Studios and surveillance rooms watch cameras and recorders for whole shifts. They need a mains-powered CRT colour video monitor for a desk or shelf bay. An operator must be able to switch between two sources, correct the picture without opening a menu, and hear the selected sound. Each composite video and sound signal must pass on to the next device.

The set takes PAL and NTSC, and is built round a bought 36 cm, 90° colour tube. With band and yoke the tube weighs 6.0 kg and is 327 mm long. Its lugs lie on a 312 × 244 mm rectangle.

It sells in the middle of the market: cost matters, but so do steady controls and easy service. The maker assembles video equipment by hand, and warms up and adjusts each set with its back off. A tool may have one side action at most.

| Item | Target or limit |
|---|---|
| Volume | 30,000 a year |
| Bay | 410 wide, 350 high, 420 mm deep with plugs fitted; a plug and its cable bend take 60 mm behind the sockets |
| Mass | 11 kg at most, carried by one person |
| Supply | 230 V, 75 W at most |
| Front controls | power, inputs A and B, phase, chroma, brightness, contrast, menu, minus, plus |
| Finger force | power 8 N at most; other controls 3 N at most |
| Sound | at least 0.8 W |
| Rear connections | 4 BNC, 1 four-pin mini-DIN, 4 phono, 1 IEC 60320 C14 inlet |
| Plugging and unplugging | 50 N |
| Handling shock | 10 g, any direction |
| Room | 5 to 40 °C, indoors |
| Safety | IEC 62368-1; no opening passes a 12 mm test finger; 6 mm between mains and touchable circuits |
| Service | back off with 10 screws at most; set runs without it |

**Design reasoning**

## What the tube and the bay decide

The tube is 6.0 kg of the set and 327 mm of its depth. At 10 g it pulls with 6.0 × 98.1 = 589 N, or 147 N on each lug if they share it evenly. The other loads are small: 50 N at a plug, 8 N at the power button and 3 N at a key.

Positions below are x from the centreline, y back from the front face and z up from the desk.

## Where the electronics go

The circuits need about 710 cm² of board. Service asks that everything keeps running with the back off, so nothing electrical may hang on the cover.

| Choice | Alternative | Why it loses |
|---|---|---|
| One board flat under the tube | Upright boards beside the funnel | From y = 135 to 285 a side offers 150 × 290 mm, or 435 cm². That means two boards and a harness. |
| Cabinet with a long floor tray | Board carried in the cover | The leads would tie the cover to the tube during adjustment. |
| Low back with a bulge for the neck | Flat back at y = 370 | Plugs would reach 430 mm; the limit is 420. |
| Speaker flat, sound led forward | Speaker facing front | Below the screen it lifts the tube 44 mm, to a height of 354 mm. Beside it, 342 mm of bezel and 80 mm of speaker exceed 410. |
| Keys moulded on the cabinet | Nine loose keys | 270,000 more pieces a year to fit by hand. |

The cabinet ends at a seam at y = 97, but its tray runs on to y = 285. The board slides in from behind on rails. The tube's band leaves about 20 mm above the board near the front, so the flyback, transformer and heat sinks stand behind y = 150.

The cover's main back lies at y = 288 and the bulge ends at y = 370. Plugs sit under the bulge, inside the set's own depth.

## Holding six kilograms of glass

Four bosses take the lugs and stand up to 42 mm clear of the bezel's back. A bare boss loaded sideways would see 147 × 42 / 124 mm³ = 50 MPa at its root, too much for ABS. Ribs to the side wall and to the roof or floor leave about 5 mm free, and the stress there is about 7.5 MPa. The bezel's edge clears the glass by 1.5 mm.

## Keys that depend on the board

Each key hangs on an arm 3.5 mm wide and 1 mm thick. After 0.3 mm of play, a pin behind it presses a 1.6 N switch through 0.25 mm. The arm is free for 7.5 mm (8.5 mm on the two input keys), and the finger acts 12.5 mm from its root. With E = 2,300 MPa its stiffness is 3EI / (12.5³ − 5³) = 1.1 N/mm. A narrow key therefore takes 1.6 + 0.6 = 2.2 N. A wide key has an arm at each end and takes 2.8 N. Each press loads an arm's root with 0.6 × 12.5 / (3.5 × 1² / 6) = 13 MPa, and more when hot. Whether the ABS bears that for years of shifts is to be worked out, with the notch at the root, and tested.

This works only if the board stays on its front stops. Over 30 K the tray outgrows the 274 mm board by 274 × 66 × 10⁻⁶ × 30 = 0.54 mm. So the terminal bracket, which bears on the board's rear edge, is screwed to two springy tabs of the cover. The tabs are 12 × 3 mm, with their screws 40 mm from the root, and are bent back 0.7 mm. As plain cantilevers they push with 2 × 2.9 × 0.7 = 4 N, against 1.6 N from a key switch. When hot, only 0.16 mm of this preload is left, or 0.9 N, so a key can then push the board back. Creep in the bent tabs will take more of it; how much must be worked out before release, and the tabs' preload raised to suit.

## A power button that lets the board go

The mains switch is soldered to the board, with its front 42 mm behind the face. A knob fixed to its stem could not follow the board out through the well's floor. The knob therefore stays in the cabinet with its own spring, and only touches a cap on the stem. It travels 3.5 mm; after a 0.2 mm gap the stem gets 3.3 mm, or about 2.8 mm when the hot board gives way by 0.5 mm, and the switch latches at 2. Force at the end is 2.2 N of spring plus 4 N of switch, or 6.2 N.

## Plugs, earth and heat

The sockets are soldered to the board and screwed to the steel bracket, which also holds the inlet and both earth leads. Pushing a plug loads the board's edge and its stops. Pulling one moves the bracket until its claw catches in the tray after about 0.8 mm, or it meets the cover after 1 mm.

Air enters through 138 floor slots, 32 × 1 mm (44 cm²), none under the board's mains side. All but ten lie under the board, so their air must still find its way round the board's edges. It leaves through 32 slots in the bulge and 25 in the deck's step (about 32 cm²). Each of three heat sinks has about 115 cm² of surface. At an allowance of 3.5 W and 8 W/m²K it runs 38 K above the inside air.

## Pieces and processes

| Piece | Material | Process | What it asks of the shape |
|---|---|---|---|
| Front cabinet | ABS V0 | injection moulding, one side action below | 0.57° draft; ribs, rails and hooks along the draw |
| Rear cover | ABS V0 | injection moulding, no side action | walls taper rearward; vents in slanted faces |
| Power knob, knob cap | ABS, ABS V0 | injection moulding | cored; barbs reached by the tool halves |
| Control sheet, rating label | PC, PET film | steel-rule die | round corners, webs between windows |
| Terminal bracket | galvanised steel, 1 mm | progressive die | one thickness, drawn collars for threads |
| Heat sinks (3) | aluminium 6063-T6 | extruded, sawn, drilled, tapped | one section, open gaps |
| Main, socket and control boards | FR4, 1.6 mm | etched, fitted, soldered | mains kept to one side |
| Knob and braid springs | spring steel | coiled | knob spring clear of solid length, open hooks on the braid spring |

At 30,000 a year the moulds and the progressive die are worth their cost. Tube, yoke, degaussing coil, flyback, transformer, speaker, switches, sockets, inlet and screws are bought.

## Order of assembly

1. Spring and knob go in from the front.
2. The tube is screwed to its bosses, then the degaussing coil, braid and speaker are fitted.
3. The board is built up with its sockets, sinks and bracket, and slides in as one unit.
4. Mains leads, socket board and anode cap are connected. The set is warmed up and adjusted.
5. The cover goes on with eight screws.
6. The control sheet is stuck on last, when the switches back the keys.

## Check against the brief

| Target | Verdict |
|---|---|
| Bay | Met: 368 × 310 × 371.6 mm; plugs end inside that depth |
| Mass | Weight met: 9.4 kg. Carrying **missed**: the grips are 14 mm deep, so they take fingertips only, and lie behind the tube's heavy face. The set could be dropped, so they must let the fingers hook in and reach forward past its balance point. Their depth and place beside the degaussing coil are to be worked out, and carrying is to be tested. |
| 75 W | To be tested; designed for 65 W |
| Controls, connections | Met: all present. The circuits for PAL and NTSC, for switching sources and for passing each signal on aren't in the model; they are to be worked out and tested. |
| Power button, 8 N | Met: 6.2 N |
| Keys, 3 N | **Missed** on the two wide keys when hot. With the longest tray at 40 °C, travel is estimated at 0.95 mm: 1.6 + 2 × 1.1 × 0.95 = 3.7 N. Narrow keys take 2.6 N. The wide keys' arms must be 2 mm wide, not 3.5: 1.6 + 2 × 1.1 × 2/3.5 × 0.95 = 2.8 N. That is close and rests on the estimated travel, so it is to be measured on a hot set with aged tabs. |
| Sound, 0.8 W | To be tested; 1 W planned into 8 ohm |
| Plugs, 50 N | To be tested |
| 10 g | To be tested; only the tube's bosses are worked out |
| 5 to 40 °C | To be tested |
| Test finger | Met: vents and sound slots are 3.5 mm at most. The largest hole, 8 × 10.2 mm in the floor, holds the bracket's claw. |
| 6 mm from mains | To be tested; the layout rule is 7 mm |
| IEC 62368-1 | **Missed** in the tray: burning drops could fall through the 3.5 mm sound slots under the speaker and the claw's hole below the mains inlet. A steel plate under the tray must close that hole. Another, set below the speaker, must catch drops from the sound slots and the slot round the speaker's claw, which may muffle the sound. The rest is to be tested. |
| Service | Screws met: 8. Running without the cover is to be tested. |
| One side action | Met: cabinet one, the other moulds none |
| 30,000 a year | Processes suit it; cost not worked out |

Trade-offs I accept:

- Four cover screws lie deep; the top two need a 270 mm blade.
- The screen opening shows 10 to 13 mm of unlit glass at each side.
- The speaker's magnet lies about 3.6 mm from the glass, so it must be shielded and the colour checked.
- With the cover off, the tabs no longer press the board forward, and the keys may travel further.

I have yet to put the new arms, the tabs' higher preload, the grips and the steel plates with their fixings into the model below. All four touch the moulds, so I won't release it until they are in.

design.py (build123d, millimetres) builds the pieces and their assembly, and ends with product, the parts list, where each made piece names the folder of its shop programs. Its other words: bodies: what moves as one, the first standing still; joins: how the copies of a body hold; joints: a tree, each at 0 in the pose drawn; stops: copies that meet at the end of a range; followers: pushed along until they touch; springs: their two ends; cables: drawn only; order: each copy with the way it comes from, and how far; show: about six seconds of the product at work; limbs: a latch, tab or flap that bends as part of its piece; yearly: how many are made in a year; spec: the ratings, loads, sizes and flows of such a product. Part 1 of 2:

FILE: design.py
"""36 cm CRT colour video monitor. y runs from the front face to the back."""
from functools import cache
from math import atan, atan2, copysign, cos, degrees, radians, sin, sqrt

from build123d import *


# Housing
WIDTH, HEIGHT, DEPTH, SEAM, BACK = 368, 310, 370, 97, 288
WALL, CORNER, DRAFT = 3, 4, 0.01  # DRAFT: mm a side for each mm along the draw
HALF, SKIRT_Z, FLOOR_Z = WIDTH / 2, 2, 11
LIP, LIP_Z, LIP_RAMP = 5, 24, 2.5
FRONT_FOOT, FRONT_FOOT_X, SEAM_FOOT, SEAM_FOOT_X = 17, 180, (92, 109), 173  # the side is relieved between the feet
TRAY_END, FEET = BACK - WALL, [(167, 16), (154, 108), (154, 230)]  # feet: x, y
BEZEL, BEZEL_Z, STEP, STEP_Y, LEDGE = (342, 247), 164.5, (311, 232), 17, 0.8
OPENING, OPENING_BOW = (301, 220), (3, 1)  # at its corners; its edges bow outward
DECK_Y, DECK_Z, DECK_FALL, DECK_HALF = 171, 290, 0.025, (146, 159.5)
COVER_FALL, COVER_TAPER = 6.5, 2
BULGE_HALF, BULGE_Z = (147, 62), (82, 105)  # at its root and its end
GRIP_Y, GRIP_X, GRIP_FRONT, GRIP_REAR = 128, 169, (263, 288), (260, 294.5)
REBATE_Y, REBATE_X, REBATE_Z = SEAM_FOOT[1] + 4.5, (171, 168), (12, 26)
VENT_Z, VENT_PITCH, VENT_ROWS, VENT_H = 122, 20, 8, 2.5  # too narrow for a 4 mm test pin
FLOOR_SLOT, FLOOR_SLOT_PITCH, FLOOR_VENT_Y = (32, 1), 3, (85, 130, 175, 220)  # 1 mm wide, as IEC 62368-1 asks of a fire enclosure's bottom
FLOOR_VENTS = [(-62, 16, FLOOR_VENT_Y), (14, 16, FLOOR_VENT_Y), (155, 5, (145, 190))]  # x, slots, rows: none lies under the mains side

# Control strip
STRIP, STRIP_Z, STRIP_Y, STRIP_BACK, SHEET_T = (342, 25), 24, 3, 5.5, 0.3
GRILLE_X, GRILLE_W, GRILLE_SLOT, GRILLE_PITCH, GRILLE_ROWS = -137.5, 61, 1.4, 3.2, 7
GRILLE_RIBS = 3  # behind the bars
KEYS = {  # x, width, height
    "phase": (-89, 10, 10), "chroma": (-71.5, 10, 10), "bright": (-54, 10, 10), "contrast": (-36.5, 10, 10), "menu": (-12, 10, 10),
    "minus": (10, 21, 10), "plus": (36, 21, 10), "input B": (71.5, 8, 8), "input A": (89.5, 8, 8),
}
KEY_Z, KEY_FACE = 23, 0.5
ARM_TOP, ARM_W, ARM_T, KEY_GAP, KEY_TIP, KEY_PLAY, KEY_TRAVEL = 35.5, 3.5, 1, 1.2, 8.2, 0.3, 0.25
ARMS = [x + side for x, w, h in KEYS.values() for side in ((-8, 8) if w > h else (0,))]  # a wide key hangs on an arm at each end
LAMP_X, LAMP_Z, LAMP_D = (62.5, 80.5, 109.5), 21.5, 3.2
LAMP_HOLE = 4  # in the cabinet, behind the sheet
KNOB_X, KNOB_Z, KNOB_W, KNOB_H, KNOB_FACE = 124, 22.5, 9.5, 12, -1.5
KNOB_WALL, KNOB_TRAVEL, WELL_FLOOR, WELL_END, LEG_END = 1.2, 3.5, 17, 20, 22.5
SPRING_D, SPRING_WIRE, SPRING_L = 6, 0.45, WELL_FLOOR - KNOB_FACE - KNOB_WALL
SHEET = (32.5, STRIP_Z, 276, STRIP[1] - 0.8, 1.2)  # x, z, width, height, corner
SHEET_WINDOWS = [(x, z, w + 0.7, h + 0.7, 1.2) for x, z, w, h in [*((x, KEY_Z, w, h) for x, w, h in KEYS.values()), (KNOB_X, KNOB_Z, KNOB_W, KNOB_H)]]

# a 36 cm 90 degree type with a 22.5 mm neck and a B8-294 base
TUBE_Z, APEX, FACE_R = 162.5, 16, 1100
FACE_GAP, LAND = 1.5, 1.5  # the bezel's edge, LAND thick, clears the glass by the tolerance of the lugs
FUNNEL = [(75, 316, 246, 34), (105, 296, 226, 48), (135, 246, 188, 58), (162, 168, 136, 54), (185, 96, 92, 45)]  # y, width, height, corner
NECK_D, NECK_Y, NECK_END, BASE_D, BASE_L, CLAMP_Y, CLAMP_Z = 22.5, 235, 330, 20, 13, 280, 18
LUG_X, LUG_Z, LUG_Y, LUG_T, WASHER_T = 156, 122, 50, 2, 1.2
LUGS = [(sx * LUG_X, TUBE_Z + sz * LUG_Z) for sx in (-1, 1) for sz in (-1, 1)]
ANODE, ANODE_CAP_D = Location((0, 136, TUBE_Z + 95.5), (-38, 0, 0)), 60
COIL_D, COIL_Y, COIL_BOW = 8, 107, 30  # on top the degaussing coil bows forward, away from the anode
EAR, BRAID_SPRING_L, BRAID_WIRE = (-100, 64, 292), 36, 0.6
BRAID_END = (EAR[0], EAR[1] + BRAID_SPRING_L, EAR[2])
BRAID_EYE = Vector(BRAID_END) + (0, 1.85, 0)  # the spring hooks through the band's ear and this eyelet

# Chassis: the board and the speaker lie on rails, which fall to the back by their draft
RAIL_Z, RAIL_WALL, BOARD_T, BOARD_HALF, BOARD_FRONT, BOARD_LEFT, BOARD_STEP = 17.5, 2, 1.6, 140, 9, -96.5, 130
ON_RAILS = Location((0, 0, RAIL_Z), (-degrees(atan(DRAFT)), 0, 0))
BAFFLE = [(-130.5, 72, 138), (-169, 25, SEAM)]  # two wide rails seat the speaker
RAILS = [(-BOARD_HALF, 9, TRAY_END), (BOARD_HALF, 9, TRAY_END), (-24, 7, 200), (53, 7, 200), *BAFFLE]  # x, width at the end, end
KEY_RIB = (-80, 2, 40)  # carries the board's corner, between the first two keys
HOOK_X, HOOK_PLAY, HOOK_RAMP, BOARD_CHAMFER = (RAILS[2][0], RAILS[3][0], BOARD_HALF - 3), 0.4, (10, 2.5), (3, 10)
RUNNER_X, RUNNER_Y, RUNNER_Z, JAW_X, WEDGE_X, WEDGE_SLOT = 137.5, 150, 34, (-120, -86), -103, (11.4, 11)  # where the cover holds the board
SPEAKER_AT, SPEAKER_D, SPEAKER_RIM, SPEAKER_H, BASKET_SLOPE = (-BOARD_HALF, 84), 80, 3, 20, 0.35
GASKET_W, GASKET_T, GASKET_SQUEEZE = 6, 3, 1  # the foam ring on the speaker's rim
HORN_X, HORN_Y, HORN_Z = (-160, -105.5), 36, 32  # leads the sound from under the baffle to the grille
FINGER_R, FINGER_W, TONGUE_L = 35, 2.6, 32  # the fingers and the claw meet the speaker's frame, beside its cone
FINGER_X, RIM_CHORD = SPEAKER_AT[0] + FINGER_R + FINGER_W / 2, sqrt((SPEAKER_D / 2) ** 2 - FINGER_R**2) + 0.4
SPEAKER_STOP, SPEAKER_CLAW = SPEAKER_AT[1] - RIM_CHORD, SPEAKER_AT[1] + RIM_CHORD
KEY_SWITCH_Y, KEY_AXIS, LAMP_AXIS, POWER_SWITCH_Y, STEM, STEM_AXIS, CAP_Y = 10, 4, 2.5, 42, 3.3, 6.5, LEG_END + 0.2
CAP_T, CAP_L, CAP_CATCH, CAP_ARM, STEM_NECK = 1.6, 8.6, 6.2, (2.6, 2.4), 2.4  # CAP_ARM: from the axis, and width
FLYBACK_AT, TRANSFORMER_AT = (-104, 222), (53, 175)
SINKS = {"Supply transistor": (103, 205), "Line transistor": (-108, 160), "Frame IC": (-50, 170)}
LEAD_ROW, LEAD_PITCH, TO3P_PITCH = -3.5, 2.54, 5.45
TO3P_LEADS, SIP7_LEADS = [(k * TO3P_PITCH, LEAD_ROW) for k in range(-1, 2)], [(k * LEAD_PITCH, LEAD_ROW) for k in range(-3, 4)]
CONTROL_AT, CONTROL_BOARD, HEADER_Z = (70, 213), (28, 26), 4.5  # the supply's controller stands on a header
HEADER_PINS = {net: (k - 2) * LEAD_PITCH for k, net in enumerate(("DRIVE", "VCC", "COMP", "SOURCE", "PGND"))}
SINK_W, SINK_D, SINK_H, SINK_BASE, SINK_FIN, SINK_PORT, DEVICE_HOLE, DEVICE_TAB = 40, 18, 45, 4, 1.5, (12, 3.5), 21, 3
SOCKET_BOARD, SOCKET_CUT, SOCKET_Y = 84, 18, NECK_END + 17
PLUGS = {"mains": (128, 145), "degauss": (65, 120), "yoke": (-86, 196), "speaker": (-85, 122), "video": (-40, 200), "heater": (-62, 238), "earth": (42, 250)}
DEGAUSS_POSTS, YOKE_POSTS = (-5, 5), (-12, -2, 6, 12)  # no two plugs share a pitch
SOCKET_PLUGS = {"video": (-10, -36), "heater": (18, -36), "earth": (36, 5), "screen": (25, 12)}

# Terminals
PANEL_T, PANEL_X, PANEL_Z, PANEL_FLANGE, BEND_R = 1, (-78, 132), (8.35, 74), 16, 1
PANEL_FLOAT, TAB_L, TAB_W, TAB_GAP = 1, 40, 12, 1.2  # the bracket floats on two springy tabs of the cover
TAB_PRELOAD = 0.7  # the bracket bends the tabs out by this much, so they keep the board on its front stops
PANEL_BACK = TRAY_END - PANEL_FLOAT
PANEL_Y = BOARD_REAR = PANEL_BACK - PANEL_T  # the board's edge bears on the bracket, which spares the jacks' solder
BNC_X, BNC_PITCH, PHONO_X, PHONO_PITCH, JACK_Z, YC_AT, JACK_SIDE, JACK_CLEAR = (35, 11), 16, -42, 14, 38, (-11, 30), 8, 3.4
JACK_SCREWS = [*((x - JACK_SIDE, JACK_Z) for x in BNC_X), (YC_AT[0] - JACK_SIDE, YC_AT[1] + JACK_SIDE), (PHONO_X, JACK_Z)]
JACK_HOLES = [*((x, JACK_Z + s * BNC_PITCH / 2, 11.5) for x in BNC_X for s in (-1, 1)), (*YC_AT, 12.5),
              *((PHONO_X + a * PHONO_PITCH / 2, JACK_Z + b * PHONO_PITCH / 2, 9.5) for a in (-1, 1) for b in (-1, 1))]
INLET_AT, INLET_HOLE = (100, 46), (20, 27.5)  # panel cut-out of a snap-in IEC 60320 C14 inlet
INLET_PINS, INLET_TABS = [(2, 7), (2, -7), (-2, 0)], 25  # live, neutral, earth
FERRITE_AT, FERRITE_L, EYELET_T, EYELET_TAIL, LOCK_T = (137, 218, 55), 17, 0.8, 14, 0.5
EYELET_Z = PANEL_Z[1] + LOCK_T
EARTH_X, FLANGE_Y, COLLAR_H, CLAW_X, CLAW_W, CLAW_L, CLAW_RISE = (72, 50), PANEL_BACK - 9.5, 1.1, 100, 6, 9, 15

# Cover screws, 4 x 16: x, z
PILOT, CLEAR, WELL_Y, WELL_D, WELL_WALL = 3.2, 4.5, 22, 8.2, 2.5
TOP_SCREWS = [(s * 174.5, 275) for s in (-1, 1)]
FOOT_SCREWS = [(s * 178, 6) for s in (-1, 1)]
RAIL_SCREWS = [(s * BOARD_HALF, 10.2) for s in (-1, 1)]
PANEL_SCREWS = [(-71, 60), (125, 50)]
LABEL, LABEL_Z, LABEL_T = (90, 110, 3), 222, 0.1

ON_FLOOR = (Align.CENTER, Align.CENTER, Align.MIN)
BEHIND = (Align.CENTER, Align.MIN, Align.CENTER)
REARWARD = Rot(-90, 0, 0)  # turns +z to the back


def across(y):
    """The upright plane at y; it extrudes toward the front."""
    return Plane.XZ.offset(-y)


def floor(y):
    """Height of the cabinet's floor, which falls to the back by its draft."""
    return FLOOR_Z - DRAFT * y


def rail(y):
    return RAIL_Z - DRAFT * y


def basket(r):
    """Height of the speaker's dished frame above its seat."""
    return SPEAKER_RIM + BASKET_SLOPE * (SPEAKER_D / 2 - r)


def on_board(x, y, z=0):
    return ON_RAILS * Location((x, y, BOARD_T + z))


def taper(*ends, r=0):
    """A drafted body between two upright rectangles (y, x0, x1, z0, z1), with corners of radius r."""
    (y, x0, x1, z0, z1), (y2, u0, u1, w0, w1) = sorted((y, *sorted((a, b)), c, d) for y, a, b, c, d in ends)
    body = Solid.make_wedge(x1 - x0, y2 - y, z1 - z0, u0 - x0, w0 - z0, u1 - x0, w1 - z0, Plane((x0, y, z0)))
    return body.fillet(r, body.edges().group_by(Axis.Y)[1]) if r else body


def rib(x, z, w, h, root, tip, r=0, draft=DRAFT):
    """A rib or core along y, w x h at its tip and drafted toward its root."""
    g = draft * abs(tip - root)
    return taper(*((y, x - w / 2 - e, x + w / 2 + e, z - h / 2 - e, z + h / 2 + e) for y, e in ((root, g), (tip, 0))), r=r)


def post(x, z, d, root, tip, draft=DRAFT):
    """A boss, pin or hole along y, d across at its tip."""
    length, plane = abs(tip - root), Plane((x, root, z), z_dir=(0, tip - root, 0))
    return Solid.make_cone(d / 2 + draft * length, d / 2, length, plane) if draft else Solid.make_cylinder(d / 2, length, plane)


def faceplate(gap=0):
    """The sphere of the tube's face."""
    return Solid.make_sphere(FACE_R + gap).moved(Location((0, APEX + FACE_R, TUBE_Z)))


def frame(y, w, h, r, z=TUBE_Z):
    with BuildSketch() as outline:
        RectangleRounded(w, h, r)
    return (across(y) * Pos(0, z) * outline.sketch).wire()


def on_faceplate(w, h, r, behind):
    """A rounded rectangle with bowed edges that follows the tube's face."""
    def lift(p):
        u, v = 2 * p.X / w, 2 * (p.Z - TUBE_Z) / h
        x, z = u * (w / 2 + OPENING_BOW[0] * (1 - v * v)), v * (h / 2 + OPENING_BOW[1] * (1 - u * u))
        return x, APEX + FACE_R + behind - sqrt(FACE_R**2 - x * x - z * z), TUBE_Z + z
    return Wire([Edge.make_three_point_arc(*(lift(e @ t) for t in (0, 0.5, 1))) for e in frame(0, w, h, r).order_edges()])


def cabinet_row(y, inset):
    """The cabinet's drafted outline at y, or the outline inside its wall."""
    e = inset + DRAFT * (SEAM - y)
    return y, e - HALF, HALF - e, floor(y) if inset else SKIRT_Z, HEIGHT - e


def well_row(y, more):
    """The power knob's well at y."""
    e = more + 0.25 + DRAFT * abs(y - (WELL_END if more else WELL_FLOOR))
    return y, KNOB_X - KNOB_W / 2 - e, KNOB_X + KNOB_W / 2 + e, KNOB_Z - KNOB_H / 2 - e, KNOB_Z + KNOB_H / 2 + e


def lip_seat(play):
    """The rebate inside the cabinet's rim; less its play, the cover's lip. Its lower ends are ramps that lift the cover into place."""
    e = WALL / 2 + play
    return taper(*((y, e - g - HALF, HALF - e + g, LIP_Z + e + up, HEIGHT - e + g) for y, g, up in ((SEAM, DRAFT * LIP, 0), (SEAM - LIP - 0.3 + play, 0, LIP_RAMP))), r=2.5 - play)


@cache
def cabinet_room():
    """The room behind the bezel and the control strip."""
    (w, h), (step_w, step_h), (open_w, open_h) = BEZEL, STEP, OPENING
    with BuildPart() as room:
        add(taper(cabinet_row(WALL, WALL), cabinet_row(BACK + 40, WALL), r=CORNER - WALL))
        backing = Solid.make_loft([frame(WALL, w + 3, h + 4, 5, BEZEL_Z), frame(STEP_Y + 2, step_w + 5, step_h + 5, 5),
                                   on_faceplate(open_w + 6, open_h + 6, 8, 1 - FACE_GAP), frame(60, open_w + 4, open_h + 4, 8)], ruled=True)
        add(backing.cut(faceplate(FACE_GAP)), mode=Mode.SUBTRACT)
        add(rib(0, STRIP_Z, STRIP[0] + 5, STRIP[1] + 6, WALL - 1, STRIP_BACK), mode=Mode.SUBTRACT)
        add(taper(well_row(WALL, 1.8), well_row(WELL_END, 1.8), r=1.5), mode=Mode.SUBTRACT)
    return room.part


def horn(wall):
    """The sound's way from the baffle up to the grille (wall = 0), or its outside."""
    (x0, x1), roof = HORN_X, 1.4 * wall
    with BuildPart() as way:
        with BuildSketch(Plane.YZ.offset(x0 - wall - 1)):
            Polygon((STRIP_BACK - 0.4, FLOOR_Z - WALL - 1), (STRIP_BACK, HORN_Z + roof), (HORN_Y, rail(HORN_Y) - RAIL_WALL - 1 + roof), (HORN_Y, FLOOR_Z - WALL - 1), align=None)
        extrude(amount=x1 - x0 + 2 * wall + 2)
        if wall:
            add(rib((x0 + x1) / 2, STRIP_Z, x1 - x0 + 2 * wall, 30, STRIP_BACK, HORN_Y), mode=Mode.INTERSECT)
        else:
            with BuildSketch(Plane.XY.offset(HORN_Z)), Locations(((x0 + x1) / 2, 0)):
                Rectangle(x1 - x0, 3 * HORN_Y)
            extrude(amount=-HORN_Z, taper=-0.6, mode=Mode.INTERSECT)
    return way.part


@cache
def underside():
    """All that is open from below: the room between the feet, the hollow rails, the horn, the vents and the slot of the speaker's claw."""
    with BuildPart() as under:
        add(taper(*((y, -HALF - 40, HALF + 40, -40, floor(y) - WALL) for y in (WALL, BACK + 40))))
        for x, w, end in RAILS:
            with BuildSketch(Plane(ON_RAILS).offset(-RAIL_WALL)):
                ends = [(w / 2 - RAIL_WALL + DRAFT * (end - y), y) for y in (STRIP_BACK + 0.5, end - (17 if end == TRAY_END else RAIL_WALL))]
                Polygon(*[(x + half, y) for half, y in ends], *[(x - half, y) for half, y in ends[::-1]], align=None)
            extrude(amount=-10, taper=-1)
        with BuildSketch(Plane(ON_RAILS).offset(basket(FINGER_R))), Locations((SPEAKER_AT[0] - FINGER_R - RAIL_WALL, STRIP_BACK + 1)):  # cores out the shelf's root
            Rectangle(2.8, SPEAKER_STOP - STRIP_BACK - 1 - RAIL_WALL, align=(Align.MAX, Align.MIN))
        extrude(amount=-10, taper=-1)
        add([taper((y0, s * x, s * 200, 0, RAIL_Z), (y1, s * x, s * 200, 0, RAIL_Z))
             for s in (-1, 1) for x, y0, y1 in ((FRONT_FOOT_X, 0, FRONT_FOOT), (SEAM_FOOT_X, SEAM_FOOT[0], SEAM))], mode=Mode.SUBTRACT)
        add(horn(0))
        # A wall under the baffle carries the middle foot, and upright ribs tie the bars of the grille
        with BuildSketch(Plane.XY.offset(floor(FEET[1][1]) - WALL)), Locations((SPEAKER_AT[0] + 2, FEET[1][1])):
            Rectangle(56, 1.5)
        extrude(amount=8, taper=-1, mode=Mode.SUBTRACT)
        with BuildSketch(Plane.XY.offset(STRIP_Z - STRIP[1] / 2)), Locations((GRILLE_X, STRIP_BACK)), GridLocations(GRILLE_W / (GRILLE_RIBS + 1), 0, GRILLE_RIBS, 1):
            Rectangle(1.3, 5)
        extrude(amount=STRIP[1], taper=-0.6, mode=Mode.SUBTRACT)
        # Sound slots under the cone, and the slot that frees the claw's tongue
        with BuildSketch(Plane(ON_RAILS).offset(0.01)):
            with Locations((SPEAKER_AT[0], SPEAKER_AT[1] - 3)), GridLocations(6, 0, 8, 1):
                SlotOverall(40, 3.5, rotation=90)
            with Locations((FINGER_X, SPEAKER_CLAW + TONGUE_L)):
                Rectangle(FINGER_W + 2.6, TONGUE_L + 1.3, align=(Align.CENTER, Align.MAX))
                Rectangle(FINGER_W + 0.4, TONGUE_L + 2 * RIM_CHORD, align=(Align.CENTER, Align.MAX))
                Rectangle(FINGER_W, TONGUE_L, align=(Align.CENTER, Align.MAX), mode=Mode.SUBTRACT)
        extrude(amount=-RAIL_WALL - 0.5)
        with BuildSketch(Plane.XY.offset(4)):
            for x, count, rows in FLOOR_VENTS:
                with Locations(*[(x, y) for y in rows]), GridLocations(FLOOR_SLOT_PITCH, 0, count, 1):
                    Rectangle(*FLOOR_SLOT, rotation=90)
            with Locations((CLAW_X, FLANGE_Y)):
                Rectangle(CLAW_W + 2, CLAW_L + 1.2)
        extrude(amount=FLOOR_Z - 4)
    return under.part


def bosses():
    """Ribbed bosses for the tube and the cover"""
    for x, z in LUGS:
        yield post(x, z, 10, WALL, LUG_Y)
        yield rib(x + copysign(13, x), z, 25, 1.4, WALL, LUG_Y - 5)
        yield rib(x, z + 12, 1.4, 22.5, WALL, LUG_Y - 5) if z > TUBE_Z else rib(x, z - 16, 1.4, 31, WALL, LUG_Y - 3.5)
    for x, z in TOP_SCREWS:
        yield post(x, z, 8, WALL, WELL_Y)
        yield rib(x + copysign(5, x), z, 4, 1.4, WALL, WELL_Y - 2)

def rails():
    """Rails, guides, stops and hooks for the board and the speaker"""
    for x, w, end in [*RAILS, KEY_RIB]:
        yield taper(*((y, x - w / 2 - DRAFT * (end - y), x + w / 2 + DRAFT * (end - y), floor(y) - 1, rail(y)) for y in (STRIP_BACK, end)))
    # The side guides open to the back by their draft; the left one joins the speaker's finger
    for edge, end in ((BOARD_LEFT, BOARD_STEP - 4), (BOARD_HALF, BOARD_REAR - 20)):
        yield taper(*((y, edge + copysign(near, edge), edge + copysign(far, edge), rail(y) - 1, rail(y) + 2)
                      for y, near, far in ((STRIP_BACK, HOOK_PLAY, HOOK_PLAY + 1.2 + 1.8 * DRAFT * end), (end, HOOK_PLAY + 0.9 * DRAFT * end, HOOK_PLAY + 1.2 + 0.9 * DRAFT * end))))
    yield taper(*((y, FINGER_X, BOARD_LEFT - 2, rail(y) - 1, rail(y) + 2) for y in (STRIP_BACK, SPEAKER_STOP)))
    # Stops, and hooks with a ramp
    (run, rise), y, z = HOOK_RAMP, BOARD_FRONT + 4, rail(BOARD_FRONT) + BOARD_T + HOOK_PLAY
    for x in HOOK_X:
        yield rib(x, RAIL_Z + 1, 2.5, 3, STRIP_BACK, BOARD_FRONT)
        yield rib(x, z + 2, 3, 4, STRIP_BACK, y)
        yield taper((y, x - 1.5, x + 1.5, z, z + 4), (y + run, x - 1.4, x + 1.4, z + rise, z + 3.9))
    # A finger and a shelf press the speaker's gasket on the baffle; the claw catches its rim
    (x, y), half = SPEAKER_AT, FINGER_W / 2
    z, end = rail(y) + basket(FINGER_R), y + 7
    yield horn(RAIL_WALL)
    yield taper(*((at, FINGER_X - half - e, FINGER_X + half + e, rail(at) - 1, z + 7 + e) for at in (STRIP_BACK, SPEAKER_STOP) for e in [DRAFT * (y - at)]))
    yield taper(*((at, FINGER_X - half - e, FINGER_X + half + e, z - e, z + 7 + e) for at in (SPEAKER_STOP, end) for e in [DRAFT * (y - at)]))
    yield taper(*((at, 1 - HALF + WALL / 2, x - FINGER_R + e, rail(at) - 1, z + 2 + e) for at in (WALL, SPEAKER_STOP) for e in [DRAFT * (y - at)]))
    yield taper(*((at, 1 - HALF + WALL / 2, x - FINGER_R + e, z - e, z + 2 + e) for at in (SPEAKER_STOP, end) for e in [DRAFT * (y - at)]))
    yield taper((SPEAKER_CLAW, FINGER_X - half, FINGER_X + half, RAIL_Z - 2, rail(SPEAKER_CLAW) + SPEAKER_RIM),
                (SPEAKER_CLAW + 9, FINGER_X - half + 0.1, FINGER_X + half - 0.1, RAIL_Z - 2, rail(SPEAKER_CLAW + 9)))


@cache
def make_front_cabinet():
    with BuildPart() as cabinet:
        add(taper(cabinet_row(0, 0), cabinet_row(SEAM, 0), r=CORNER))
        fillet(cabinet.faces().sort_by(Axis.Y)[0].edges(), 1.5)
        add(taper(*((y, WALL + 0.4 - x, x - WALL - 0.4, floor(y) - WALL, floor(y)) for y, x in zip((SEAM, TRAY_END), REBATE_X))))
        add([cabinet_room(), lip_seat(0)], mode=Mode.SUBTRACT)
        add([*bosses(), *rails()])
        add(underside(), mode=Mode.SUBTRACT)
        # A foot each side reaches behind the seam, and takes a screw of the cover
        add([taper(*((y, s * SEAM_FOOT_X + s * e * (y > SEAM), s * (HALF - e), e * (y > SEAM), floor(SEAM) - e) for y in (end, SEAM) for e in [DRAFT * abs(y - SEAM)]))
             for s in (-1, 1) for end in SEAM_FOOT])
        # The bezel falls in two steps to the tube's face
        add(Solid.make_loft([frame(0, *BEZEL, 3, BEZEL_Z), frame(STEP_Y, *STEP, 3), frame(STEP_Y + 0.1, STEP[0] - 2 * LEDGE, STEP[1] - 2 * LEDGE, 3),
                             on_faceplate(*OPENING, 5, -FACE_GAP - LAND), on_faceplate(OPENING[0] - 0.2, OPENING[1] - 0.2, 5, 5), frame(60, *OPENING, 5)], ruled=True), mode=Mode.SUBTRACT)
        # Control strip, with grille, lamp holes and key windows
        add(rib(0, STRIP_Z, *STRIP, 0, STRIP_Y, r=1.5, draft=0.05), mode=Mode.SUBTRACT)
        with BuildSketch(across(STRIP_BACK)):
            with Locations((GRILLE_X, STRIP_Z)), GridLocations(0, GRILLE_PITCH, 1, GRILLE_ROWS):
                Rectangle(GRILLE_W, GRILLE_SLOT)
            with Locations(*[(x, LAMP_Z) for x in LAMP_X]):
                Circle(LAMP_HOLE / 2)
            for x, w, h in KEYS.values():
                with Locations((x, ARM_TOP)):
                    RectangleRounded(w + 2 * KEY_GAP, ARM_TOP - KEY_Z + h / 2 + KEY_GAP, 1, align=(Align.CENTER, Align.MAX))
        extrude(amount=STRIP_BACK - STRIP_Y, mode=Mode.SUBTRACT)
        with BuildSketch(across(STRIP_BACK)), Locations(*[(x, ARM_TOP) for x in ARMS]):
            Rectangle(ARM_W, ARM_TOP - KEY_Z, align=(Align.CENTER, Align.MAX))
        extrude(amount=ARM_T)
        add([rib(x, KEY_Z, w - 0.3, h - 0.3, STRIP_BACK, KEY_FACE, r=1.5, draft=0.03) for x, w, h in KEYS.values()])
        add([rib(x, KEY_Z, w - 2.7, h - 2.7, STRIP_BACK, KEY_FACE + 1.5, r=0.5, draft=0.03) for x, w, h in KEYS.values()], mode=Mode.SUBTRACT)
        add([post(x, KEY_Z, 2.2, KEY_FACE + 1.5, KEY_TIP) for x, _, _ in KEYS.values()])
        # Well of the power knob: a peg on its floor seats the spring, and the knob's legs pass above and below
        add(taper(well_row(STRIP_Y, 0), well_row(WELL_FLOOR, 0), r=0.8), mode=Mode.SUBTRACT)
        add(rib(KNOB_X, KNOB_Z, KNOB_W + 1.7, 3.5, STRIP_Y, WELL_FLOOR), mode=Mode.SUBTRACT)  # grooves clear the knob's gate mark
        with BuildSketch(across(WELL_END)), Locations((KNOB_X, KNOB_Z)), GridLocations(0, KNOB_H - 2.5, 1, 2):
            Rectangle(5, 3)
        extrude(amount=WELL_END - WELL_FLOOR, mode=Mode.SUBTRACT)
        add(post(KNOB_X, KNOB_Z, 3.5, WELL_FLOOR, WELL_FLOOR - 2.5))
        # Three pairs of ring feet; two on the left hang from the baffle
        for x, y in [(s * x, y) for x, y in FEET for s in (-1, 1)]:
            top = 0.5 + (rail(y) - RAIL_WALL if x < 0 and y < BAFFLE[0][2] else floor(y) - WALL)
            with BuildSketch(Plane.XY.offset(top)), Locations((x, y)):
                Circle(5)
                Circle(2.8, mode=Mode.SUBTRACT)
            extrude(amount=-top, taper=1)
        # Cored pilot holes, 0.8 of the screw in the middle of its grip
        add([*(post(x, z, 3.4, LUG_Y, 12 if z > TUBE_Z else 7) for x, z in LUGS),
             *(post(x, z, d, y, y - deep) for screws, y, deep, d in ((TOP_SCREWS, WELL_Y, 18, 3), (FOOT_SCREWS, SEAM_FOOT[1], 14.5, 3), (RAIL_SCREWS, TRAY_END, 15, 3)) for x, z in screws)],
            mode=Mode.SUBTRACT)
    return cabinet.part


def cover_body(t):
    """The cover's outside (t = 0), or the room inside a wall of t, which is open below."""
    def along(y, ends, y0=SEAM, y1=BACK):
        return ends[0] + (ends[1] - ends[0]) * (y - y0) / (y1 - y0)

    def shell_row(y):
        half = HALF - 0.5 - t - along(y, (0, COVER_TAPER))
        return y, -half, half, along(y, (-12, -8) if t else (SKIRT_Z, 5.5)), HEIGHT - 0.5 - t - along(y, (0, COVER_FALL))

    def bulge_row(y):
        half = along(y, BULGE_HALF, BACK, DEPTH) - 1.4 * t
        return y, -half, half, along(y, BULGE_Z, BACK, DEPTH) + t, DECK_Z - DECK_FALL * (y - DECK_Y) - t

    with BuildPart() as body:
        add(taper(shell_row(SEAM - 2 * t), shell_row(BACK - t), r=CORNER - t))
        fillet(body.faces().sort_by(Axis.Y)[-1].edges(), 0.5 if t else 2.5)
        add(taper(*((y, -half - t, half + t, bulge_row(y)[4], HEIGHT + 5) for y, half in zip((DECK_Y - t, BACK), DECK_HALF))), mode=Mode.SUBTRACT)
        with BuildPart() as bulge:
            add(taper(bulge_row(BACK - t - 0.1), bulge_row(DEPTH - t)))
            fillet(bulge.edges().group_by(Axis.Y)[-1], 1 if t else 3)
        for s in (-1, 1):
            add(taper((GRIP_Y - t, s * (GRIP_X - t), s * 200, GRIP_FRONT[0] - t, GRIP_FRONT[1] + t),
                      (BACK, s * (GRIP_X - t - 1.6), s * 200, GRIP_REAR[0] - t, GRIP_REAR[1] + t), r=1 + t), mode=Mode.SUBTRACT)
            add(taper(*((y, s * (along(y, REBATE_X) - t), s * 200, -20, along(y, REBATE_Z) + t) for y in (SEAM - 2 * t if t else REBATE_Y, BACK))), mode=Mode.SUBTRACT)
    return body.part


def board_holders():
    """Ribs in the cover, each with a lead-in, that take the board's edges"""
    def above(y):
        return rail(y) + BOARD_T + HOOK_PLAY

    # Runners, on shelves from the side walls, hold both edges down
    for s in (-1, 1):
        rows = [(y, 0.65 + DRAFT * (y - RUNNER_Y), up) for y, up in ((RUNNER_Y, 3), (RUNNER_Y + 15, 0), (TRAY_END, 0))]
        for ends in zip(rows, rows[1:]):
            yield taper(*((y, s * (RUNNER_X - half), s * (RUNNER_X + half), above(y) + up, RUNNER_Z + half) for y, half, up in ends))
        yield taper(*((y, s * RUNNER_X, s * (HALF - WALL - DRAFT * (y - SEAM)), RUNNER_Z - half, RUNNER_Z + half) for y, half, _ in rows[::2]))
    # Jaws grip the rear edge by the flyback, and a wedge in a slot holds it sideways
    y, z = BOARD_REAR - 7, rail(BOARD_REAR)
    for x in JAW_X:
        yield taper((TRAY_END, x - 1.1, x + 1.1, z + BOARD_T, z + 10), (y, x - 1, x + 1, z + BOARD_T + 1.4, z + 9))
        yield taper((TRAY_END, x - 1.1, x + 1.1, z - 5.5, z), (y, x - 1, x + 1, z - 5, z - 1.4))
    yield taper((TRAY_END, WEDGE_X - 6, WEDGE_X + 6, z - 0.7, z + 2.3), (y - 2, WEDGE_X - 2, WEDGE_X + 2, z - 0.5, z + 2.1))


@cache
def make_rear_cover():
    with BuildPart() as cover:
        add(cover_body(0))
        add(lip_seat(0.3))
        add(cover_body(WALL), mode=Mode.SUBTRACT)
        # The lower corners are notched over the cabinet's feet
        add([taper(*((y, s * (REBATE_X[0] + e), s * 200, -20, floor(SEAM) + 0.4 - e) for y, e in ((SEAM, 0), (SEAM_FOOT[1], 0.1)))) for s in (-1, 1)], mode=Mode.SUBTRACT)
        # Screw wells run forward from the grips
        add([part for x, z in TOP_SCREWS for part in (post(x - copysign(0.6, x), z, 12, GRIP_Y - 1, WELL_Y), rib(x + copysign(4.5, x), z, 4, 8, GRIP_Y - 1, SEAM - LIP))])
        add([post(x, z, WELL_D, GRIP_Y, WELL_Y + WELL_WALL) for x, z in TOP_SCREWS], mode=Mode.SUBTRACT)
        add([post(x, z, CLEAR, y0, y1, 0) for screws, y0, y1 in ((TOP_SCREWS, WELL_Y, WELL_Y + WELL_WALL), (FOOT_SCREWS, SEAM_FOOT[1], REBATE_Y)) for x, z in screws], mode=Mode.SUBTRACT)
        # Openings for screws, jacks and inlet, and slots round the bracket's tabs
        add([post(x, z, 8, TRAY_END, PANEL_BACK - TAB_PRELOAD) for x, z in PANEL_SCREWS])
        with BuildSketch(across(BACK)):
            for x, z in PANEL_SCREWS:
                with Locations(Location((x + copysign(TAB_L, x), z), 180 * (x < 0))):
                    for gap, mode in ((TAB_GAP, Mode.ADD), (0, Mode.SUBTRACT)):
                        Rectangle(TAB_L + TAB_W / 2 + gap, TAB_W + 2 * gap, align=(Align.MAX, Align.CENTER), mode=mode)
            with Locations(*RAIL_SCREWS, *PANEL_SCREWS):
                Circle(CLEAR / 2)
            with Locations(((BNC_X[0] + PHONO_X) / 2 - 2, JACK_Z)):
                RectangleRounded(106, 38, 3)
            with Locations(INLET_AT):
                RectangleRounded(INLET_HOLE[0] + 5, INLET_HOLE[1] + 5, 3)
        extrude(amount=WALL + PANEL_FLOAT + TAB_PRELOAD, mode=Mode.SUBTRACT)
        # Vents in the bulge and in the step of the deck
        add([rib(s * x, VENT_Z + row * VENT_PITCH, 32, VENT_H, y + 52, y) for row in range(VENT_ROWS) for s in (-1, 1) for x, y in ((123, BACK), (85, BACK + 36))], mode=Mode.SUBTRACT)
        with BuildSketch(across(DECK_Y)), Locations((0, DECK_Z + 6)), GridLocations(10, 0, 25, 1):
            SlotOverall(9, 3, rotation=90)
        extrude(amount=WALL, mode=Mode.SUBTRACT)
        # Two walls screen the socket board from the vents
        add([rib(s * (SOCKET_BOARD / 2 + 6), TUBE_Z, 1.4, SOCKET_BOARD + 16, DEPTH - WALL, NECK_END - 10) for s in (-1, 1)])
        add(list(board_holders()))
    return cover.part


def make_control_sheet():
    with BuildPart() as sheet:
        with BuildSketch():
            for (x, z, w, h, r), mode in [(SHEET, Mode.ADD), *((window, Mode.SUBTRACT) for window in SHEET_WINDOWS)]:
                with Locations((x, z)):
                    RectangleRounded(w, h, r, mode=mode)
            with Locations(*[(x, LAMP_Z) for x in LAMP_X]):
                Circle(LAMP_D / 2, mode=Mode.SUBTRACT)
        extrude(amount=SHEET_T)
    return sheet.part


def make_label():
    with BuildPart() as label:
        with BuildSketch():
            RectangleRounded(*LABEL)
        extrude(amount=LABEL_T)
    return label.part


def make_power_knob():
    head, catch, end = (y - KNOB_FACE for y in (WELL_FLOOR - KNOB_TRAVEL, WELL_END, LEG_END))
    top = KNOB_H / 2
    with BuildPart() as knob:
        add(rib(0, 0, KNOB_W - 0.3, KNOB_H - 0.3, head, 0, r=1.2))
        fillet(knob.faces().sort_by(Axis.Y)[0].edges(), 0.6)
        add(rib(0, 0, KNOB_W - 0.3 - 2 * KNOB_WALL, KNOB_H - 0.3 - 2 * KNOB_WALL, head, KNOB_WALL, r=0.5), mode=Mode.SUBTRACT)
        add(post(0, 0, 2.4, KNOB_WALL, KNOB_WALL + 3))  # centres the spring
        # Two springy legs with barbs
        with BuildSketch(Plane.YZ) as leg:
            Polygon((head, top - 1.15), (end, top - 1.05), (end, top - 0.3), (catch + 0.5, top + 0.8), (catch, top + 0.8), (catch, top), (head, top), align=None)
            mirror(about=Plane.XZ)
        extrude(amount=2, both=True)
    return knob.part


def make_knob_cap():
    (arm, width), barb = CAP_ARM, STEM_NECK / 2 + 0.05
    with BuildPart() as cap:
        add(rib(0, -2.5, 11, 15, CAP_T, 0, r=1))
        # Two fingers guide the stem, and two arms snap into its neck; windows open under their barbs
        add([rib(0, s * (STEM / 2 + 0.9), 3, 1.4, CAP_T, CAP_L) for s in (-1, 1)])
        add([rib(s * (arm + barb) / 2, 0, arm - barb, width, 0, CAP_T) for s in (-1, 1)], mode=Mode.SUBTRACT)
        with BuildSketch():
            Polygon((arm, CAP_T), (arm + 1, CAP_T), (arm + 0.9, CAP_L), (arm - 0.3, CAP_L), (barb, CAP_CATCH + 0.5), (barb, CAP_CATCH), (arm, CAP_CATCH), align=None)
            mirror(about=Plane.YZ)
        extrude(amount=width / 2, both=True)
    return cap.part


def make_ring(outer, wall, length):
    with BuildPart() as ring:
        Cylinder(outer / 2, length, align=ON_FLOOR)
        Hole(outer / 2 - wall)
    return ring.part


def make_knob_spring():
    return make_ring(SPRING_D, SPRING_WIRE, SPRING_L)


def make_braid_spring():
    return make_ring(SPRING_D, BRAID_WIRE, BRAID_SPRING_L)


def make_terminal_bracket():
    (x0, x1), (z0, z1), t = PANEL_X, PANEL_Z, PANEL_T
    with BuildPart() as bracket:
        with BuildSketch(Plane.YZ.offset(x0)) as channel:
            for inset, mode in ((0, Mode.ADD), (t, Mode.SUBTRACT)):
                with Locations((PANEL_BACK - inset, (z0 + z1) / 2)):
                    RectangleRounded(3 * PANEL_FLANGE, z1 - z0 - 2 * inset, BEND_R + t - inset, align=(Align.MAX, Align.CENTER), mode=mode)
            split(bisect_by=Plane.YZ.offset(PANEL_BACK - PANEL_FLANGE))
        extrude(amount=x1 - x0)
        fillet(bracket.edges().filter_by(Axis.Z).group_by(Axis.Y)[0], 2)
        with BuildSketch(across(PANEL_BACK)):
            for x, z, d in JACK_HOLES:
                with Locations((x, z)):
                    Circle(d / 2)
            with Locations(*JACK_SCREWS):
                Circle(JACK_CLEAR / 2)
            with Locations(INLET_AT):
                RectangleRounded(*INLET_HOLE, 1)
        extrude(amount=t, mode=Mode.SUBTRACT)
        # Drawn collars take the cover screws and the M4 earth screws
        for x, z in PANEL_SCREWS:
            add(post(x, z, PILOT + t, PANEL_Y, PANEL_Y - COLLAR_H, 0))
            add(post(x, z, PILOT, PANEL_BACK, PANEL_Y - COLLAR_H, 0), mode=Mode.SUBTRACT)
        with Locations(*[(x, FLANGE_Y, z1 - t - COLLAR_H) for x in EARTH_X]):
            Cylinder((4 + t) / 2, COLLAR_H, align=ON_FLOOR)
            Cylinder(2, COLLAR_H + t, align=ON_FLOOR, mode=Mode.SUBTRACT)
        # The claw is a lanced tab that drops into a hole of the tray; lifting the bracket frees it
        with Locations((CLAW_X, FLANGE_Y, z0)):
            Box(CLAW_W, CLAW_L, t, align=ON_FLOOR, mode=Mode.SUBTRACT)
        with Locations((CLAW_X, FLANGE_Y - CLAW_L / 2, z0 + t / 2)):
            Box(CLAW_W, CLAW_L, t, rotation=(-CLAW_RISE, 0, 0), align=BEHIND)
    return bracket.part


def sink_section():
    port_x, port_y = SINK_PORT
    with BuildSketch() as section:
        Rectangle(SINK_W, SINK_BASE, align=(Align.CENTER, Align.MIN))
        for x in (4.5, port_x, (SINK_W - SINK_FIN) / 2):
            with Locations((-x, 0), (x, 0)):
                Rectangle(SINK_FIN, SINK_D, align=(Align.CENTER, Align.MIN))
        with Locations((-port_x, port_y), (port_x, port_y)):
            Circle(3.2)
        fillet(section.vertices().group_by(Axis.Y)[-1], 0.6)
    return section.sketch

def make_heat_sink():
    with BuildPart() as sink:
        extrude(sink_section(), SINK_H, dir=(0, 0, 1))
        with Locations((-SINK_PORT[0], SINK_PORT[1]), SINK_PORT):
            Cylinder(1.5, 8, align=ON_FLOOR, mode=Mode.SUBTRACT)
            Cylinder(1.25, 11, align=ON_FLOOR, mode=Mode.SUBTRACT)
        add(post(0, DEVICE_HOLE, 3, 0, SINK_BASE, 0), mode=Mode.SUBTRACT)
    return sink.part


SINK_SCREWS = [(x + s * SINK_PORT[0], y + SINK_PORT[1]) for x, y in SINKS.values() for s in (-1, 1)]
NOTCH = (KNOB_X - 8.5, KNOB_X + 8.5, POWER_SWITCH_Y - 4)
SLOT = (WEDGE_X - WEDGE_SLOT[0] / 2, WEDGE_X + WEDGE_SLOT[0] / 2, BOARD_REAR - WEDGE_SLOT[1])
MAIN_OUTLINE = [(BOARD_LEFT + BOARD_CHAMFER[0], BOARD_FRONT), (NOTCH[0], BOARD_FRONT), (NOTCH[0], NOTCH[2]), (NOTCH[1], NOTCH[2]), (NOTCH[1], BOARD_FRONT), (BOARD_HALF, BOARD_FRONT),
                (BOARD_HALF, BOARD_REAR), (SLOT[1], BOARD_REAR), SLOT[1:], SLOT[::2], (SLOT[0], BOARD_REAR),
                (-BOARD_HALF, BOARD_REAR), (-BOARD_HALF, BOARD_STEP), (BOARD_LEFT, BOARD_STEP), (BOARD_LEFT, BOARD_FRONT + BOARD_CHAMFER[1])]
EDGE = SOCKET_BOARD / 2
SOCKET_OUTLINE = [(SOCKET_CUT - EDGE, -EDGE), (EDGE, -EDGE), (EDGE, EDGE), (-EDGE, EDGE), (-EDGE, SOCKET_CUT - EDGE)]
CONTROL_OUTLINE = [(s * CONTROL_BOARD[0] / 2, up * CONTROL_BOARD[1]) for s, up in ((-1, 0), (1, 0), (1, 1), (-1, 1))]


def make_board(outline, holes=()):
    with BuildPart() as board:
        with BuildSketch() as shape:
            Polygon(*outline, align=None)
            fillet(shape.vertices(), 1.5)
            for hole in holes:
                with Locations(hole):
                    Circle(1.6, mode=Mode.SUBTRACT)
        extrude(amount=BOARD_T)
    return board.part


def make_main_board():
    return make_board(MAIN_OUTLINE, SINK_SCREWS)


def make_socket_board():
    return make_board(SOCKET_OUTLINE)


def make_control_board():
    return make_board(CONTROL_OUTLINE)


# Bought units
def turned(*profile):
    """A body of revolution about z, from (radius, z)."""
    with BuildPart() as body:
        with BuildSketch(Plane.XZ):
            Polygon(*profile, align=None)
        revolve()
    return body.part


@cache
def funnel():
    return Solid.make_loft([frame(*row, 0) for row in FUNNEL])


def make_picture_tube():
    with BuildPart() as tube:
        extrude(Face(frame(*FUNNEL[0], 0)), FUNNEL[0][0], dir=(0, -1, 0))
        add(faceplate().moved(Location((0, 0, -TUBE_Z))), mode=Mode.INTERSECT)
        add(funnel())
        add(REARWARD * turned((0, FUNNEL[-1][0]), (44, FUNNEL[-1][0]), (26, 205), (NECK_D / 2, NECK_Y), (NECK_D / 2, NECK_END),
                              (BASE_D / 2, NECK_END), (BASE_D / 2, NECK_END + BASE_L), (0, NECK_END + BASE_L)))
        with Locations(Pos(0, 0, -TUBE_Z) * ANODE):
            Cylinder(5, 10, align=(Align.CENTER, Align.CENTER, Align.MAX))
            Hole(3, 4)
    return tube.part


def make_tube_band():
    _, w, h, r = FUNNEL[0]
    with BuildPart() as band:
        with BuildSketch(across(68)):
            RectangleRounded(w + 2, h + 2, r + 1)
        extrude(amount=23)
        with BuildSketch(across(LUG_Y + LUG_T)):
            for x, z in LUGS:
                with Locations((x, z - TUBE_Z)):
                    Circle(10)
                    Rectangle(20, 20, rotation=degrees(atan2(z - TUBE_Z, x)), align=(Align.MAX, Align.CENTER))
                    Circle(3.5, mode=Mode.SUBTRACT)
        extrude(amount=LUG_T)
        with BuildSketch(Plane.YZ.offset(EAR[0]), Plane.YZ.offset(-EAR[0])), Locations((EAR[1] - 1.2, EAR[2] - TUBE_Z)):  # ears for the braid
            with Locations((0, -3)):
                RectangleRounded(7, 13, 3)
            Circle(1.5, mode=Mode.SUBTRACT)
        extrude(amount=0.5, both=True)
        extrude(Face(frame(*FUNNEL[0], 0)), FUNNEL[0][0], dir=(0, -1, 0), mode=Mode.SUBTRACT)
    return band.part


def make_yoke():
    neck = NECK_D / 2
    with BuildPart() as yoke:
        add(REARWARD * turned((45, 187), (63, 187), (63, 197), (54, 198), (47, 212), (34, 232), (40, 233), (40, 250), (17, 251), (17, 258),
                              (24, 258), (24, 276), (neck + 2.5, 276), (neck + 2.5, 284), (neck, 284), (neck, NECK_Y + 1), (27.5, 205)))
        with Locations((0, 241, 42)):
            Box(44, 18, 12)  # terminal block
        with Locations((0, CLAMP_Y, CLAMP_Z - 1)):  # slit collar with two ears
            Box(10, 7, 10)
            Box(2, 8, 14, mode=Mode.SUBTRACT)
        with Locations((0, CLAMP_Y, CLAMP_Z)):
            Cylinder(1.5, 10, rotation=(0, 90, 0), mode=Mode.SUBTRACT)
            Cylinder(1.7, 5, rotation=(0, 90, 0), align=ON_FLOOR, mode=Mode.SUBTRACT)
    return yoke.part


def make_degaussing_coil():
    def on_funnel(angle):
        y = COIL_Y - COIL_BOW * max(sin(angle), 0) ** 6
        point, normal = max(funnel().find_intersection_points(Axis((0, y, 0), way := Vector(cos(angle), 0, sin(angle)))), key=lambda hit: hit[0].dot(way))
        return point + normal * (COIL_D / 2 + 0.1)

    half = Edge.make_spline([on_funnel(radians(angle)) for angle in range(-90, 91, 3)], tangents=[Vector(1, 0, 0), Vector(-1, 0, 0)])
    with BuildPart() as coil:
        add(Solid.make_loft([Wire.make_circle(COIL_D / 2, Plane(half @ t, (half % t).cross(Vector(0, 1, 0)), half % t)) for t in (k / 30 for k in range(31))]))
        mirror(about=Plane.YZ)
    return coil.part


def make_anode_cap():  # its skirt seals on the glass
    r = ANODE_CAP_D / 2
    with BuildPart() as cap:
        add(turned((0, -3.5), (3, -3.5), (3, 0), (5.5, 0), (5.5, -8), (r, -8), (r, -1.5), (16, 2.5), (7, 5), (5, 11), (0, 11)))
        with BuildPart(mode=Mode.SUBTRACT):
            add(funnel().moved(ANODE.inverse() * Pos(0, 0, TUBE_Z)))
            Cylinder(5, 20, mode=Mode.SUBTRACT)
    return cap.part


def make_tube_socket():
    return turned((0, 0), (16, 0), (16, 16), (BASE_D / 2, 16), (BASE_D / 2, SOCKET_Y - NECK_END - BASE_L), (0, SOCKET_Y - NECK_END - BASE_L))


def make_speaker():
    r, seat = SPEAKER_D / 2, GASKET_T - GASKET_SQUEEZE
    return turned((r - GASKET_W, seat), (r, seat), (r, SPEAKER_RIM), (12, basket(12)), (12, SPEAKER_H), (0, SPEAKER_H), (0, 7), (7, 9))


def make_flyback():
    with BuildPart() as flyback:
        Cylinder(19, 56, align=ON_FLOOR)
        with Locations((-12, 0, 6)):
            Box(36, 14, 58, align=ON_FLOOR)
        with Locations((0, 19, 14)):
            Box(24, 14, 40, align=ON_FLOOR)
        with Locations((10, 0, 56)):
            Cylinder(4, 14, align=ON_FLOOR)
        for z in (24, 43):
            add(post(0, z, 8, 26, 33, 0))  # focus and screen controls
    return flyback.part


def make_transformer():
    with BuildPart() as transformer:
        Box(36, 36, 5, align=ON_FLOOR)
        Cylinder(15, 36, align=ON_FLOOR)
        Box(12, 40, 42, align=ON_FLOOR)
    return transformer.part


def make_power_device(leads):
    with BuildPart() as device:
        with BuildSketch(Plane.YZ):
            Polygon((0, 5), (0, 26), (-DEVICE_TAB, 26), (-DEVICE_TAB, 17), (-5.5, 16), (-5.5, 5), align=None)
        extrude(amount=max(7.75, leads[-1][0] + 1.4), both=True)
        add(post(0, DEVICE_HOLE, 3.2, 0, -DEVICE_TAB, 0), mode=Mode.SUBTRACT)
        with Locations(*leads):
            Box(1, 0.7, 5, align=ON_FLOOR)
    return device.part


def make_header():  # 0.64 mm square pins at 2.54
    with BuildPart() as header:
        Box(LEAD_PITCH, len(HEADER_PINS) * LEAD_PITCH, LEAD_PITCH, align=ON_FLOOR)
        with Locations(*[(0, y) for y in HEADER_PINS.values()]):
            Box(0.64, 0.64, HEADER_Z + 0.32, align=ON_FLOOR)
            with Locations((0, 0, HEADER_Z)):
                Box(LEAD_PITCH / 2, 0.64, 0.64, align=(Align.MIN, Align.CENTER, Align.CENTER))
    return header.part


def make_key_switch():
    with BuildPart() as switch:
        Box(7.2, 4, 7.4, align=(Align.CENTER, Align.MIN, Align.MIN))
        add(post(0, KEY_AXIS, 3.6, 0, 1.5 + KEY_TRAVEL, 0), mode=Mode.SUBTRACT)
    return switch.part


def make_key_plunger():
    return post(0, 0, 3.5, KEY_TIP + KEY_PLAY - KEY_SWITCH_Y - 0.05, 1.5, 0)


def make_power_switch():
    with BuildPart() as switch:
        Box(14, 26, 13, align=(Align.CENTER, Align.MIN, Align.MIN))
        add(rib(0, STEM_AXIS, STEM + 0.1, STEM + 0.1, 0, 8 + KNOB_TRAVEL, draft=0), mode=Mode.SUBTRACT)
    return switch.part


def make_switch_stem():
    cap = CAP_Y - POWER_SWITCH_Y
    with BuildPart() as stem:
        add(rib(0, 0, STEM, STEM, cap + CAP_T, 8, draft=0))
        with Locations(*[(s * (STEM_NECK + 1) / 2, cap + CAP_CATCH - 0.2, 0) for s in (-1, 1)]):
            Box(1, 1.8, STEM, align=BEHIND, mode=Mode.SUBTRACT)
    return stem.part


def make_lamp():
    with BuildPart() as lamp:
        Box(4.6, 5, 5, align=(Align.CENTER, Align.MIN, Align.MIN))
        add(post(0, LAMP_AXIS, 2.9, 0, STRIP_Y - BOARD_FRONT + 0.1, 0))
        fillet(lamp.edges().sort_by(Axis.Y)[0], 1)
    return lamp.part


def jack_block(left, right, height, barrels, d, bore, reach, screw):
    """A jack block on the board, with its face on y = 0; heights are the product's."""
    with BuildPart() as block:
        add(taper(*((y, left, right, rail(PANEL_Y + y) + BOARD_T, height) for y in (-14, 0))))
        for x, z in barrels:
            add(post(x, z, d, 0, reach, 0))
            add(post(x, z, bore, reach, reach - 8, 0), mode=Mode.SUBTRACT)
        add(post(*screw, 2.4, 0, -12.5, 0), mode=Mode.SUBTRACT)
    return block.part


def make_bnc_block():  # two BNC sockets to IEC 61169-8: barrel 9.6, two bayonet studs
    barrels = [(0, JACK_Z + s * BNC_PITCH / 2) for s in (-1, 1)]
    with BuildPart() as block:
        add(jack_block(-12, 8, JACK_Z + 16, barrels, 9.6, 8.3, 16, (-JACK_SIDE, JACK_Z)))
        with Locations(*[(s * 4.9, 12, z) for _, z in barrels for s in (-1, 1)]):
            Cylinder(1, 1.1, rotation=(0, 90, 0))
    return block.part


def make_yc_socket():  # takes the 9.5 mm four-pin mini-DIN plug
    return jack_block(-12, 8, JACK_Z + 5, [(0, YC_AT[1])], 12, 9.5, 2, (-JACK_SIDE, YC_AT[1] + JACK_SIDE))


def make_phono_block():  # four phono sockets to IEC 60603-14: barrel 8.3
    barrels = [(a * PHONO_PITCH / 2, JACK_Z + b * PHONO_PITCH / 2) for a in (-1, 1) for b in (-1, 1)]
    return jack_block(-14, 14, JACK_Z + 14, barrels, 8.3, 3.3, 10, (0, JACK_Z))


def make_inlet():  # IEC 60320 C14, upright
    w, h = INLET_HOLE
    with BuildPart() as inlet:
        add(rib(0, 0, w + 3.5, h + 3.5, 0, 3, r=2, draft=0))
        add(rib(0, 0, w - 0.2, h - 0.2, 0, -17, r=1.2, draft=0))
        add(taper((-PANEL_T - 0.05, -3, 3, -h / 2 - 0.5, h / 2 + 0.5), (-7, -3, 3, 1 - h / 2, h / 2 - 1)))
        add(rib(0, 0, 16.3, 24.3, 3, -14, r=3, draft=0), mode=Mode.SUBTRACT)
        with Locations(*[(x, -INLET_TABS, z) for x, z in INLET_PINS]):
            Box(4, INLET_TABS, 2, align=BEHIND)
    return inlet.part


def make_eyelet():
    with BuildPart() as eyelet:
        with BuildSketch():
            Circle(4)
            Rectangle(4, EYELET_TAIL, align=(Align.CENTER, Align.MAX))
            Circle(2.15, mode=Mode.SUBTRACT)
        extrude(amount=EYELET_T)
    return eyelet.part


def make_screw(d, length, head, high):
    with BuildPart() as screw:
        Cylinder(head / 2, high, align=ON_FLOOR)
        fillet(screw.edges().sort_by(Axis.Z)[-1], high / 2)
        Cylinder(d / 2, length, align=(Align.CENTER, Align.CENTER, Align.MAX))
        with Locations((0, 0, high)):
            for turn in (0, 90):
                Box(head / 2, d / 5, high, rotation=(0, 0, turn), mode=Mode.SUBTRACT)
    return screw.part


if __name__ == "__main__":
    key_switch, plunger, lamp, bnc, sink, eyelet = make_key_switch(), make_key_plunger(), make_lamp(), make_bnc_block(), make_heat_sink(), make_eyelet()
    cover_screw, tube_screw, jack_screw = make_screw(4, 16, 7.6, 3.3), make_screw(5, 20, 9.5, 4.1), make_screw(3, 12, 5.7, 2.5)
    m3, m4, washer = make_screw(3, 8, 5.6, 2.4), make_screw(4, 6, 8, 3.1), make_ring(18, 6.35, WASHER_T)
    tube_axis, upright = Location((0, 0, TUBE_Z)), Rot(90, 0, 0)
    assembly = Compound(children=[
        Location() * make_front_cabinet(),  # Front cabinet-1
        Location() * make_rear_cover(),  # Rear cover-1
        Location((0, STRIP_Y, 0)) * upright * make_control_sheet(),  # Control sheet-1
        Location((0, DEPTH, LABEL_Z)) * REARWARD * make_label(),  # Rating label-1
